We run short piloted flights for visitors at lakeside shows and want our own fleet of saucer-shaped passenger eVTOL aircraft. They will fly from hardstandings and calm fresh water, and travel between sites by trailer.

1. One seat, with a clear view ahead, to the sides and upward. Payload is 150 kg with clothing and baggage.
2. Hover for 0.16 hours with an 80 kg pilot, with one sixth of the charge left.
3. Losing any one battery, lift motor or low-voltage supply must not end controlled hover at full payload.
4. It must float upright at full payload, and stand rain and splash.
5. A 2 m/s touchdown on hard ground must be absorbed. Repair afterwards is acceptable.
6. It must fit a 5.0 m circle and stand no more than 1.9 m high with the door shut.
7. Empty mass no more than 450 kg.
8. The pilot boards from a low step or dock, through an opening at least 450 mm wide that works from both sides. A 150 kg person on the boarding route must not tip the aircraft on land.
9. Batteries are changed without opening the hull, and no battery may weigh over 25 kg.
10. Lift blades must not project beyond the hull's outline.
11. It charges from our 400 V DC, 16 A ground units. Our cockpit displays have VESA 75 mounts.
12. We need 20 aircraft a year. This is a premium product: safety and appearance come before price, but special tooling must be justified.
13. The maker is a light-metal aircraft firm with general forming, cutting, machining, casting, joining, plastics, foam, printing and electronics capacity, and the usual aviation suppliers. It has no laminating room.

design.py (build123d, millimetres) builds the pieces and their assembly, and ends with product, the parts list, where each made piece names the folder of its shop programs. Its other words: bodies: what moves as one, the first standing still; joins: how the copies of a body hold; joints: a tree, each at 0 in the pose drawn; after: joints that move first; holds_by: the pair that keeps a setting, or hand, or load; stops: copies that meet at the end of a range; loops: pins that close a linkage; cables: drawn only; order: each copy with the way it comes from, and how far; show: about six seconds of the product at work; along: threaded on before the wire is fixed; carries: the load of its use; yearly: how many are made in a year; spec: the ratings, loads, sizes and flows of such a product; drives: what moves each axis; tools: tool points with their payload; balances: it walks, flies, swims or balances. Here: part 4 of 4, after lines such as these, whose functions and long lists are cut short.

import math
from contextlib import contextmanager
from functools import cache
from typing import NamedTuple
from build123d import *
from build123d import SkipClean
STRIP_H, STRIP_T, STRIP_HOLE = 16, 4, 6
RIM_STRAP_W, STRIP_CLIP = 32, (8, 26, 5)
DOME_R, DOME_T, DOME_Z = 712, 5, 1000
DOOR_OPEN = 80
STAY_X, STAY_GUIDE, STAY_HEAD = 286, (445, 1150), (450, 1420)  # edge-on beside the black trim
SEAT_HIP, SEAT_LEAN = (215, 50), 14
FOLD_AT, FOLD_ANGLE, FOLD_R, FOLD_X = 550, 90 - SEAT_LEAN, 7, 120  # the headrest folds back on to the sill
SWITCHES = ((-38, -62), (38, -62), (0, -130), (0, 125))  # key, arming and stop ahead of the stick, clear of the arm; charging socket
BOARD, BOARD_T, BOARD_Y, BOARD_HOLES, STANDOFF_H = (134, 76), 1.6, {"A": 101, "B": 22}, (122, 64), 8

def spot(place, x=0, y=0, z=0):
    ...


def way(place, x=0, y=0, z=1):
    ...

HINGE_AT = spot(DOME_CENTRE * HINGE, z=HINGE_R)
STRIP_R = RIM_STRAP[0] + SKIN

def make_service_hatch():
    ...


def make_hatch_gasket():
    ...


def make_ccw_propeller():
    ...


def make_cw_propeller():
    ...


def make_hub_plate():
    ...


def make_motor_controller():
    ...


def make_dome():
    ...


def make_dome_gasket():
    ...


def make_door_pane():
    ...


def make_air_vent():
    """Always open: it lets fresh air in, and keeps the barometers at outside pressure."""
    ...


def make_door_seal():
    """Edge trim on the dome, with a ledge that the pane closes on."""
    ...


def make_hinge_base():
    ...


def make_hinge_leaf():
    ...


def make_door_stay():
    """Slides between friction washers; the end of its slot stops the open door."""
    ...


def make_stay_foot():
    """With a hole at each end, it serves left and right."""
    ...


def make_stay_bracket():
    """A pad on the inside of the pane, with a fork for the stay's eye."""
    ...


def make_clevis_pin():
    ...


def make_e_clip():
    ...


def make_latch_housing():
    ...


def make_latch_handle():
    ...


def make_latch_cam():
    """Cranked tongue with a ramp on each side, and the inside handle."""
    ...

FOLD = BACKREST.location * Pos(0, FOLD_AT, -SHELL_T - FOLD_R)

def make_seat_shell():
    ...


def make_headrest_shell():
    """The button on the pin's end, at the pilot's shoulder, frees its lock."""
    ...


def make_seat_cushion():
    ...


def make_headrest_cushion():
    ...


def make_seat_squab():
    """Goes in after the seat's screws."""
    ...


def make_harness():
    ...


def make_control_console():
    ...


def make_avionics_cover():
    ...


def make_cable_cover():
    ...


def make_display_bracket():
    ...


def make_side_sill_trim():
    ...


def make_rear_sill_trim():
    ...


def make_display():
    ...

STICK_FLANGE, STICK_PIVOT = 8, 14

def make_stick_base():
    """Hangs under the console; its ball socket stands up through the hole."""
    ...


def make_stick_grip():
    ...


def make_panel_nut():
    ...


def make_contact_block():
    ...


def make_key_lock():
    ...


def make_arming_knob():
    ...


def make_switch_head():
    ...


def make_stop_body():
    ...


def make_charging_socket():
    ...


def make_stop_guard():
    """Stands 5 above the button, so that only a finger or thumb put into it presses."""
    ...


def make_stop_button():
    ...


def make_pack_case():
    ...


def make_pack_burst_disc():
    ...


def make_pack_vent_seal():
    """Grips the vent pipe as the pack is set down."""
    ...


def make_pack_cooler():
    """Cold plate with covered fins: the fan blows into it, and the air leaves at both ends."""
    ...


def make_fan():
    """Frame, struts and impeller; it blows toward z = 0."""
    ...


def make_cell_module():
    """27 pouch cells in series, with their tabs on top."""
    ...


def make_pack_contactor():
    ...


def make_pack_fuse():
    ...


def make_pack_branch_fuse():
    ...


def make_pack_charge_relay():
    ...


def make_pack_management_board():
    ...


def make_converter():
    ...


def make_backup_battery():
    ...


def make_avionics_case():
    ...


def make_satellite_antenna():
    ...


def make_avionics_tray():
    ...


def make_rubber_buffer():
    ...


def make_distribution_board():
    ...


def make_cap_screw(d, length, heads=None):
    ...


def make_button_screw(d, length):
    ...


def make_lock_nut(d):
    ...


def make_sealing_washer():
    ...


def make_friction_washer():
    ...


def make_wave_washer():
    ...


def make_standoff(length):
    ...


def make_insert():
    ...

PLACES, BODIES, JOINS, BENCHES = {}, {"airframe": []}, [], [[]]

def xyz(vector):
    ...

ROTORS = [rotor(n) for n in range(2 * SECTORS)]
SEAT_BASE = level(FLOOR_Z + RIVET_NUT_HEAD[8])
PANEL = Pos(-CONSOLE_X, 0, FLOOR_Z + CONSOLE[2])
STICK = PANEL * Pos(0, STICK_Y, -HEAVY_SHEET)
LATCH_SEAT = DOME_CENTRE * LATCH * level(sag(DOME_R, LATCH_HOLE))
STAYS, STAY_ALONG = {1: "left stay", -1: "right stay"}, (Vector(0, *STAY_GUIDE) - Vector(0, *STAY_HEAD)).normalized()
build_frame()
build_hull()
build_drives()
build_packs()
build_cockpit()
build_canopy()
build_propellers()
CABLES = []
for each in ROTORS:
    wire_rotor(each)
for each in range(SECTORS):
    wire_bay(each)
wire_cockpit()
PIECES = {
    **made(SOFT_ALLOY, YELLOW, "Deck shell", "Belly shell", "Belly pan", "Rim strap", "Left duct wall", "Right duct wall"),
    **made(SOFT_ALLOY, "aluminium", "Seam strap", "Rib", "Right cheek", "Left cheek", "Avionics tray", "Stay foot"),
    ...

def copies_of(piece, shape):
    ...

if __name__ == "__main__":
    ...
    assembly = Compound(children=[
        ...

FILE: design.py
        *copies_of("Motor controller", make_motor_controller()),  # Motor controller
        *copies_of("Socket screw M4x8, locking patch", make_cap_screw(4, 8)),  # Socket screw M4x8, locking patch
        *copies_of("Socket screw M4x16, locking patch", make_cap_screw(4, 16)),  # Socket screw M4x16, locking patch
        *copies_of("Mount bolt", make_cap_screw(8, 120)),  # Mount bolt
        *copies_of("Pack case", make_pack_case()),  # Pack case
        *copies_of("Pack burst disc", make_pack_burst_disc()),  # Pack burst disc
        *copies_of("Pack vent seal", make_pack_vent_seal()),  # Pack vent seal
        *copies_of("Pack cooler", make_pack_cooler()),  # Pack cooler
        *copies_of("Pack fan", make_fan()),  # Pack fan
        *copies_of("Cell module", make_cell_module()),  # Cell module
        *copies_of("Pack contactor", make_pack_contactor()),  # Pack contactor
        *copies_of("Pack fuse", make_pack_fuse()),  # Pack fuse
        *copies_of("Pack branch fuse", make_pack_branch_fuse()),  # Pack branch fuse
        *copies_of("Pack charge relay", make_pack_charge_relay()),  # Pack charge relay
        *copies_of("Pack management board", make_pack_management_board()),  # Pack management board
        *copies_of("Lock nut M8", make_lock_nut(8)),  # Lock nut M8
        *copies_of("Hatch gasket", make_hatch_gasket()),  # Hatch gasket
        *copies_of("Service hatch", make_service_hatch()),  # Service hatch
        *copies_of("Socket screw M3x6, locking patch", make_cap_screw(3, 6)),  # Socket screw M3x6, locking patch
        *copies_of("Converter", make_converter()),  # Converter
        *copies_of("Backup battery", make_backup_battery()),  # Backup battery
        *copies_of("Rubber buffer", make_rubber_buffer()),  # Rubber buffer
        *copies_of("Avionics tray", make_avionics_tray()),  # Avionics tray
        *copies_of("Board standoff", make_standoff(STANDOFF_H)),  # Board standoff
        *copies_of("Flight computer", make_avionics_case()),  # Flight computer
        *copies_of("Radio link", make_avionics_case()),  # Radio link
        *copies_of("Distribution board", make_distribution_board()),  # Distribution board
        *copies_of("Lock nut M4", make_lock_nut(4)),  # Lock nut M4
        *copies_of("Avionics cover", make_avionics_cover()),  # Avionics cover
        *copies_of("Control console", make_control_console()),  # Control console
        *copies_of("Stick base", make_stick_base()),  # Stick base
        *copies_of("Stick grip", make_stick_grip()),  # Stick grip
        *copies_of("Key switch body", make_switch_head()),  # Key switch body
        *copies_of("Key switch lock", make_key_lock()),  # Key switch lock
        *copies_of("Key switch nut", make_panel_nut()),  # Key switch nut
        *copies_of("Key switch contacts", make_contact_block()),  # Key switch contacts
        *copies_of("Arming switch body", make_switch_head()),  # Arming switch body
        *copies_of("Arming switch knob", make_arming_knob()),  # Arming switch knob
        *copies_of("Arming switch nut", make_panel_nut()),  # Arming switch nut
        *copies_of("Arming switch contacts", make_contact_block()),  # Arming switch contacts
        *copies_of("Stop guard", make_stop_guard()),  # Stop guard
        *copies_of("Stop button body", make_stop_body()),  # Stop button body
        *copies_of("Stop button head", make_stop_button()),  # Stop button head
        *copies_of("Stop button nut", make_panel_nut()),  # Stop button nut
        *copies_of("Stop button contacts", make_contact_block()),  # Stop button contacts
        *copies_of("Charging socket body", make_charging_socket()),  # Charging socket body
        *copies_of("Charging socket nut", make_panel_nut()),  # Charging socket nut
        *copies_of("Cable cover", make_cable_cover()),  # Cable cover
        *copies_of("Seat shell", make_seat_shell()),  # Seat shell
        *copies_of("Seat cushion", make_seat_cushion()),  # Seat cushion
        *copies_of("Seat harness", make_harness()),  # Seat harness
        *copies_of("Headrest shell", make_headrest_shell()),  # Headrest shell
        *copies_of("Headrest cushion", make_headrest_cushion()),  # Headrest cushion
        *copies_of("Seat squab", make_seat_squab()),  # Seat squab
        *copies_of("Side sill trim", make_side_sill_trim()),  # Side sill trim
        *copies_of("Rear sill trim", make_rear_sill_trim()),  # Rear sill trim
        *copies_of("Display bracket", make_display_bracket()),  # Display bracket
        *copies_of("Display", make_display()),  # Display
        *copies_of("Button screw M5x10, locking patch", make_button_screw(5, 10)),  # Button screw M5x10, locking patch
        *copies_of("Satellite receiver", make_satellite_antenna()),  # Satellite receiver
        *copies_of("Stay foot", make_stay_foot()),  # Stay foot
        *copies_of("Friction washer", make_friction_washer()),  # Friction washer
        *copies_of("Stay bracket", make_stay_bracket()),  # Stay bracket
        *copies_of("Brass insert", make_insert()),  # Brass insert
        *copies_of("Door stay", make_door_stay()),  # Door stay
        *copies_of("Clevis pin", make_clevis_pin()),  # Clevis pin
        *copies_of("E-clip", make_e_clip()),  # E-clip

        *copies_of("Stay screw", make_cap_screw(6, 20)),  # Stay screw
        *copies_of("Wave washer", make_wave_washer()),  # Wave washer
        *copies_of("Dome gasket", make_dome_gasket()),  # Dome gasket
        *copies_of("Dome", make_dome()),  # Dome
        *copies_of("Door seal", make_door_seal()),  # Door seal
        *copies_of("Hinge base", make_hinge_base()),  # Hinge base
        *copies_of("Button screw M5x20, locking patch", make_button_screw(5, 20)),  # Button screw M5x20, locking patch
        *copies_of("Sealing washer", make_sealing_washer()),  # Sealing washer
        *copies_of("Lock nut M5", make_lock_nut(5)),  # Lock nut M5
        *copies_of("Button screw M5x16, locking patch", make_button_screw(5, 16)),  # Button screw M5x16, locking patch
        *copies_of("Door pane", make_door_pane()),  # Door pane
        *copies_of("Hinge leaf", make_hinge_leaf()),  # Hinge leaf
        *copies_of("Latch housing", make_latch_housing()),  # Latch housing
        *copies_of("Latch handle", make_latch_handle()),  # Latch handle
        *copies_of("Latch nut", make_panel_nut()),  # Latch nut
        *copies_of("Latch cam", make_latch_cam()),  # Latch cam
        *copies_of("Air vent", make_air_vent()),  # Air vent
        *copies_of("CCW propeller", make_ccw_propeller()),  # CCW propeller
        *copies_of("Hub plate", make_hub_plate()),  # Hub plate
        *copies_of("Socket screw M6x35, thread lock", make_cap_screw(6, 35)),  # Socket screw M6x35, thread lock
        *copies_of("CW propeller", make_cw_propeller()),  # CW propeller
    ])

product = {
    "name": "U450 saucer passenger eVTOL aircraft",
    "yearly": 20,
    "pieces": PIECES,
    "bodies": BODIES,
    "joins": JOINS,
    "joints": [
        *({"name": r.name, "type": "hinge", "on": "airframe", "moves": r.name, "at": xyz(r.seat.position), "axis": [0, 0, r.sense]} for r in ROTORS),
        {"name": "door", "type": "hinge", "on": "airframe", "moves": "door", "at": xyz(HINGE_AT), "axis": [1, 0, 0],
         "range": [0, DOOR_OPEN], "after": {"latch": 90}, "holds_by": ["Friction washer-1", "Door stay-1"]},  # both stays hold and stop it
        {"name": "latch", "type": "hinge", "on": "door", "moves": "latch", "at": xyz(LATCH_SEAT.position), "axis": xyz(way(LATCH_SEAT)),
         "range": [0, 90], "holds_by": ["Latch housing-1", "Latch handle-1"]},
        *({"name": name, "type": "hinge", "on": "door", "moves": name, "at": [side * STAY_X, *STAY_HEAD], "axis": [1, 0, 0]} for side, name in STAYS.items()),
        {"name": "headrest", "type": "hinge", "on": "airframe", "moves": "headrest", "at": xyz(spot(SEAT_BASE * FOLD)), "axis": [-1, 0, 0],
         "range": [0, FOLD_ANGLE], "holds_by": ["Seat shell-1", "Headrest shell-1"]},
        {"name": "stick", "type": "ball", "on": "airframe", "moves": "stick", "at": xyz(spot(STICK, z=STICK_PIVOT)), "axis": [0, 0, 1],
         "range": [-18, 18], "holds_by": ["Stick base-1", "Stick grip-1"]},  # its own springs centre it
        *({"name": name, "type": "hinge", "on": "airframe", "moves": name, "at": xyz(spot(PANEL, *at)), "axis": [0, 0, 1], "range": [-90, 0]}
          for name, at in zip(("key switch", "arming switch"), SWITCHES)),
        {"name": "stop button", "type": "slide", "on": "airframe", "moves": "stop button", "at": xyz(spot(PANEL, *SWITCHES[2])), "axis": [0, 0, -1], "range": [0, 5]},
    ],
    "stops": [{"joint": "door", "at": 0, "between": ["Door pane-1", "Door seal-1"]},
              {"joint": "door", "at": DOOR_OPEN, "between": ["Door stay-1", "Stay screw-1"]}],
    "loops": [{"between": [name, "airframe"], "type": "slot", "at": [side * STAY_X, *STAY_GUIDE], "axis": [1, 0, 0], "along": xyz(STAY_ALONG)}
              for side, name in STAYS.items()],
    # Direct drive: 15 kW at 3200 rpm, 22 kW at 3700 rpm; the controller brakes. Hover takes 32 N m with an 80 kg pilot,
    # 37 with the full payload (550 kg in all), and 45 with the full payload and one pack out
    "drives": [{"joint": r.name, "by": [f"Motor stator-{n}", f"Motor rotor-{n}"], "rated": 45, "peak": 57, "speed": 3700 * 6, "brake": False}
               for n, r in enumerate(ROTORS, 1)],
    "tools": [{"on": "Seat shell-1", "at": xyz(spot(SEAT_BASE, z=SEAT_HIP[1])), "payload_kg": 150}],
    "carries": [{"on": ["Seat shell-1"], "newtons": 1470}],
    "balances": True,
    # 400 V (356 to 454), six isolated rails: each pack (120 A, with its own fuse and contactors) feeds the anticlockwise rotor of its own duct and the
    #   clockwise one of the opposite duct, so lift and yaw stay balanced without it. Two 10 mm2 cores a controller: 32 A in hover at full load,
    #   46 A with one pack out at 356 V, 60 A at the controller's limit.
    #   A pack vents overboard through its own pipe. Its cells store a flight's heat (about 30 K); its fan, run by its management, passes that to the hull's skin.
    # Each motor: three 8 mm2 phase leads and a Hall and thermistor lead from its controller (60 A, 100 A peak). No brakes.
    # Charging: a converter in the ground lead turns 400 V, 16 A into 356 to 454 V, 18 A at most, and gives the charger's pilot.
    #   From the socket on the console, a two-core chain runs through the charge ports of the six packs. Each port has a 20 A fuse and a
    #   two-pole relay, which closes only on the charger's pilot (24 V and CAN, by box 2) with the contactors open: in flight the chain is dead.
    # Earth: from the socket to a stud on the floor (converters, console), and from a second to the lower ring (cheeks, beams, motors, controllers).
    # 24 V, 8 A, in two channels, A and B, either of which flies the aircraft. Each has its own converter (from pack 3 or 4, behind a 4 A fuse), outlet of
    #   the backup battery (held off while the converter runs), distribution board, contacts on key, arming switch and stop button, CAN bus and trunk.
    #   The three flight computers, the radio (coaxial leads to two aerials), the display and the stick have a fused lead from each board.
    # Trunks: 24 V, a contactor line and a CAN bus each, through all six junction boxes from opposite ends. A box joins the two through fuses and diodes, and
    #   serves two controllers, a pack's management and contactor coils, a landing lamp and a length of light strip; boxes 1 and 6 also serve
    #   a satellite receiver, box 2 the charger's pilot, box 3 the bilge sensor, box 4 the cabin fan and box 5 the radar altimeter.
    #   Each bus ends in 120 ohms on its board, and in a terminator on the free socket of its last box (ISO 11898-2).
    # Stop circuit: arming switch and stop button lie in series in each contactor line. In flight the computers' hold line bridges key and arming switch;
    #   nothing bridges the guarded stop button, which always cuts all six 400 V rails.
    # Cabin air: in at the door's two vents, out through the fan in the sill, the hull and the beams.
    "cables": CABLES,
    "order": BENCHES[0],  # the leads to lamps and strips are laid before the deck is closed
    "show": [
        {"move": {"latch": 90, "headrest": FOLD_ANGLE}, "seconds": 0.5},
        {"move": {"door": DOOR_OPEN}, "seconds": 1},
        {"move": {"door": 0}, "seconds": 1},
        {"move": {"latch": 0, "headrest": 0, "key switch": -90, "arming switch": -90}, "seconds": 0.4},
        {"light": True, "seconds": 0.3},
        {"move": {r.name: 360 for r in ROTORS}, "seconds": 1.2, "steady": True},
        {"move": {**{r.name: 2160 for r in ROTORS}, "stick.tilt": 12}, "seconds": 2.6, "steady": True},
    ],
    "spec": {"size": [2 * (STRIP_R + STRIP_CLIP[2]), 2 * (STRIP_R + STRIP_T), DOME_Z + DOME_R],
             "grams": 355000,
             "volts": 400, "watts": 151000, "rpm": 3700,  # hover with the full payload; top speed of the rotors
             "run_hours": 0.16,  # with an 80 kg pilot (125 kW), a sixth of the charge in reserve
             "mates": [["Display bracket-1", "VESA 75"]]},
}
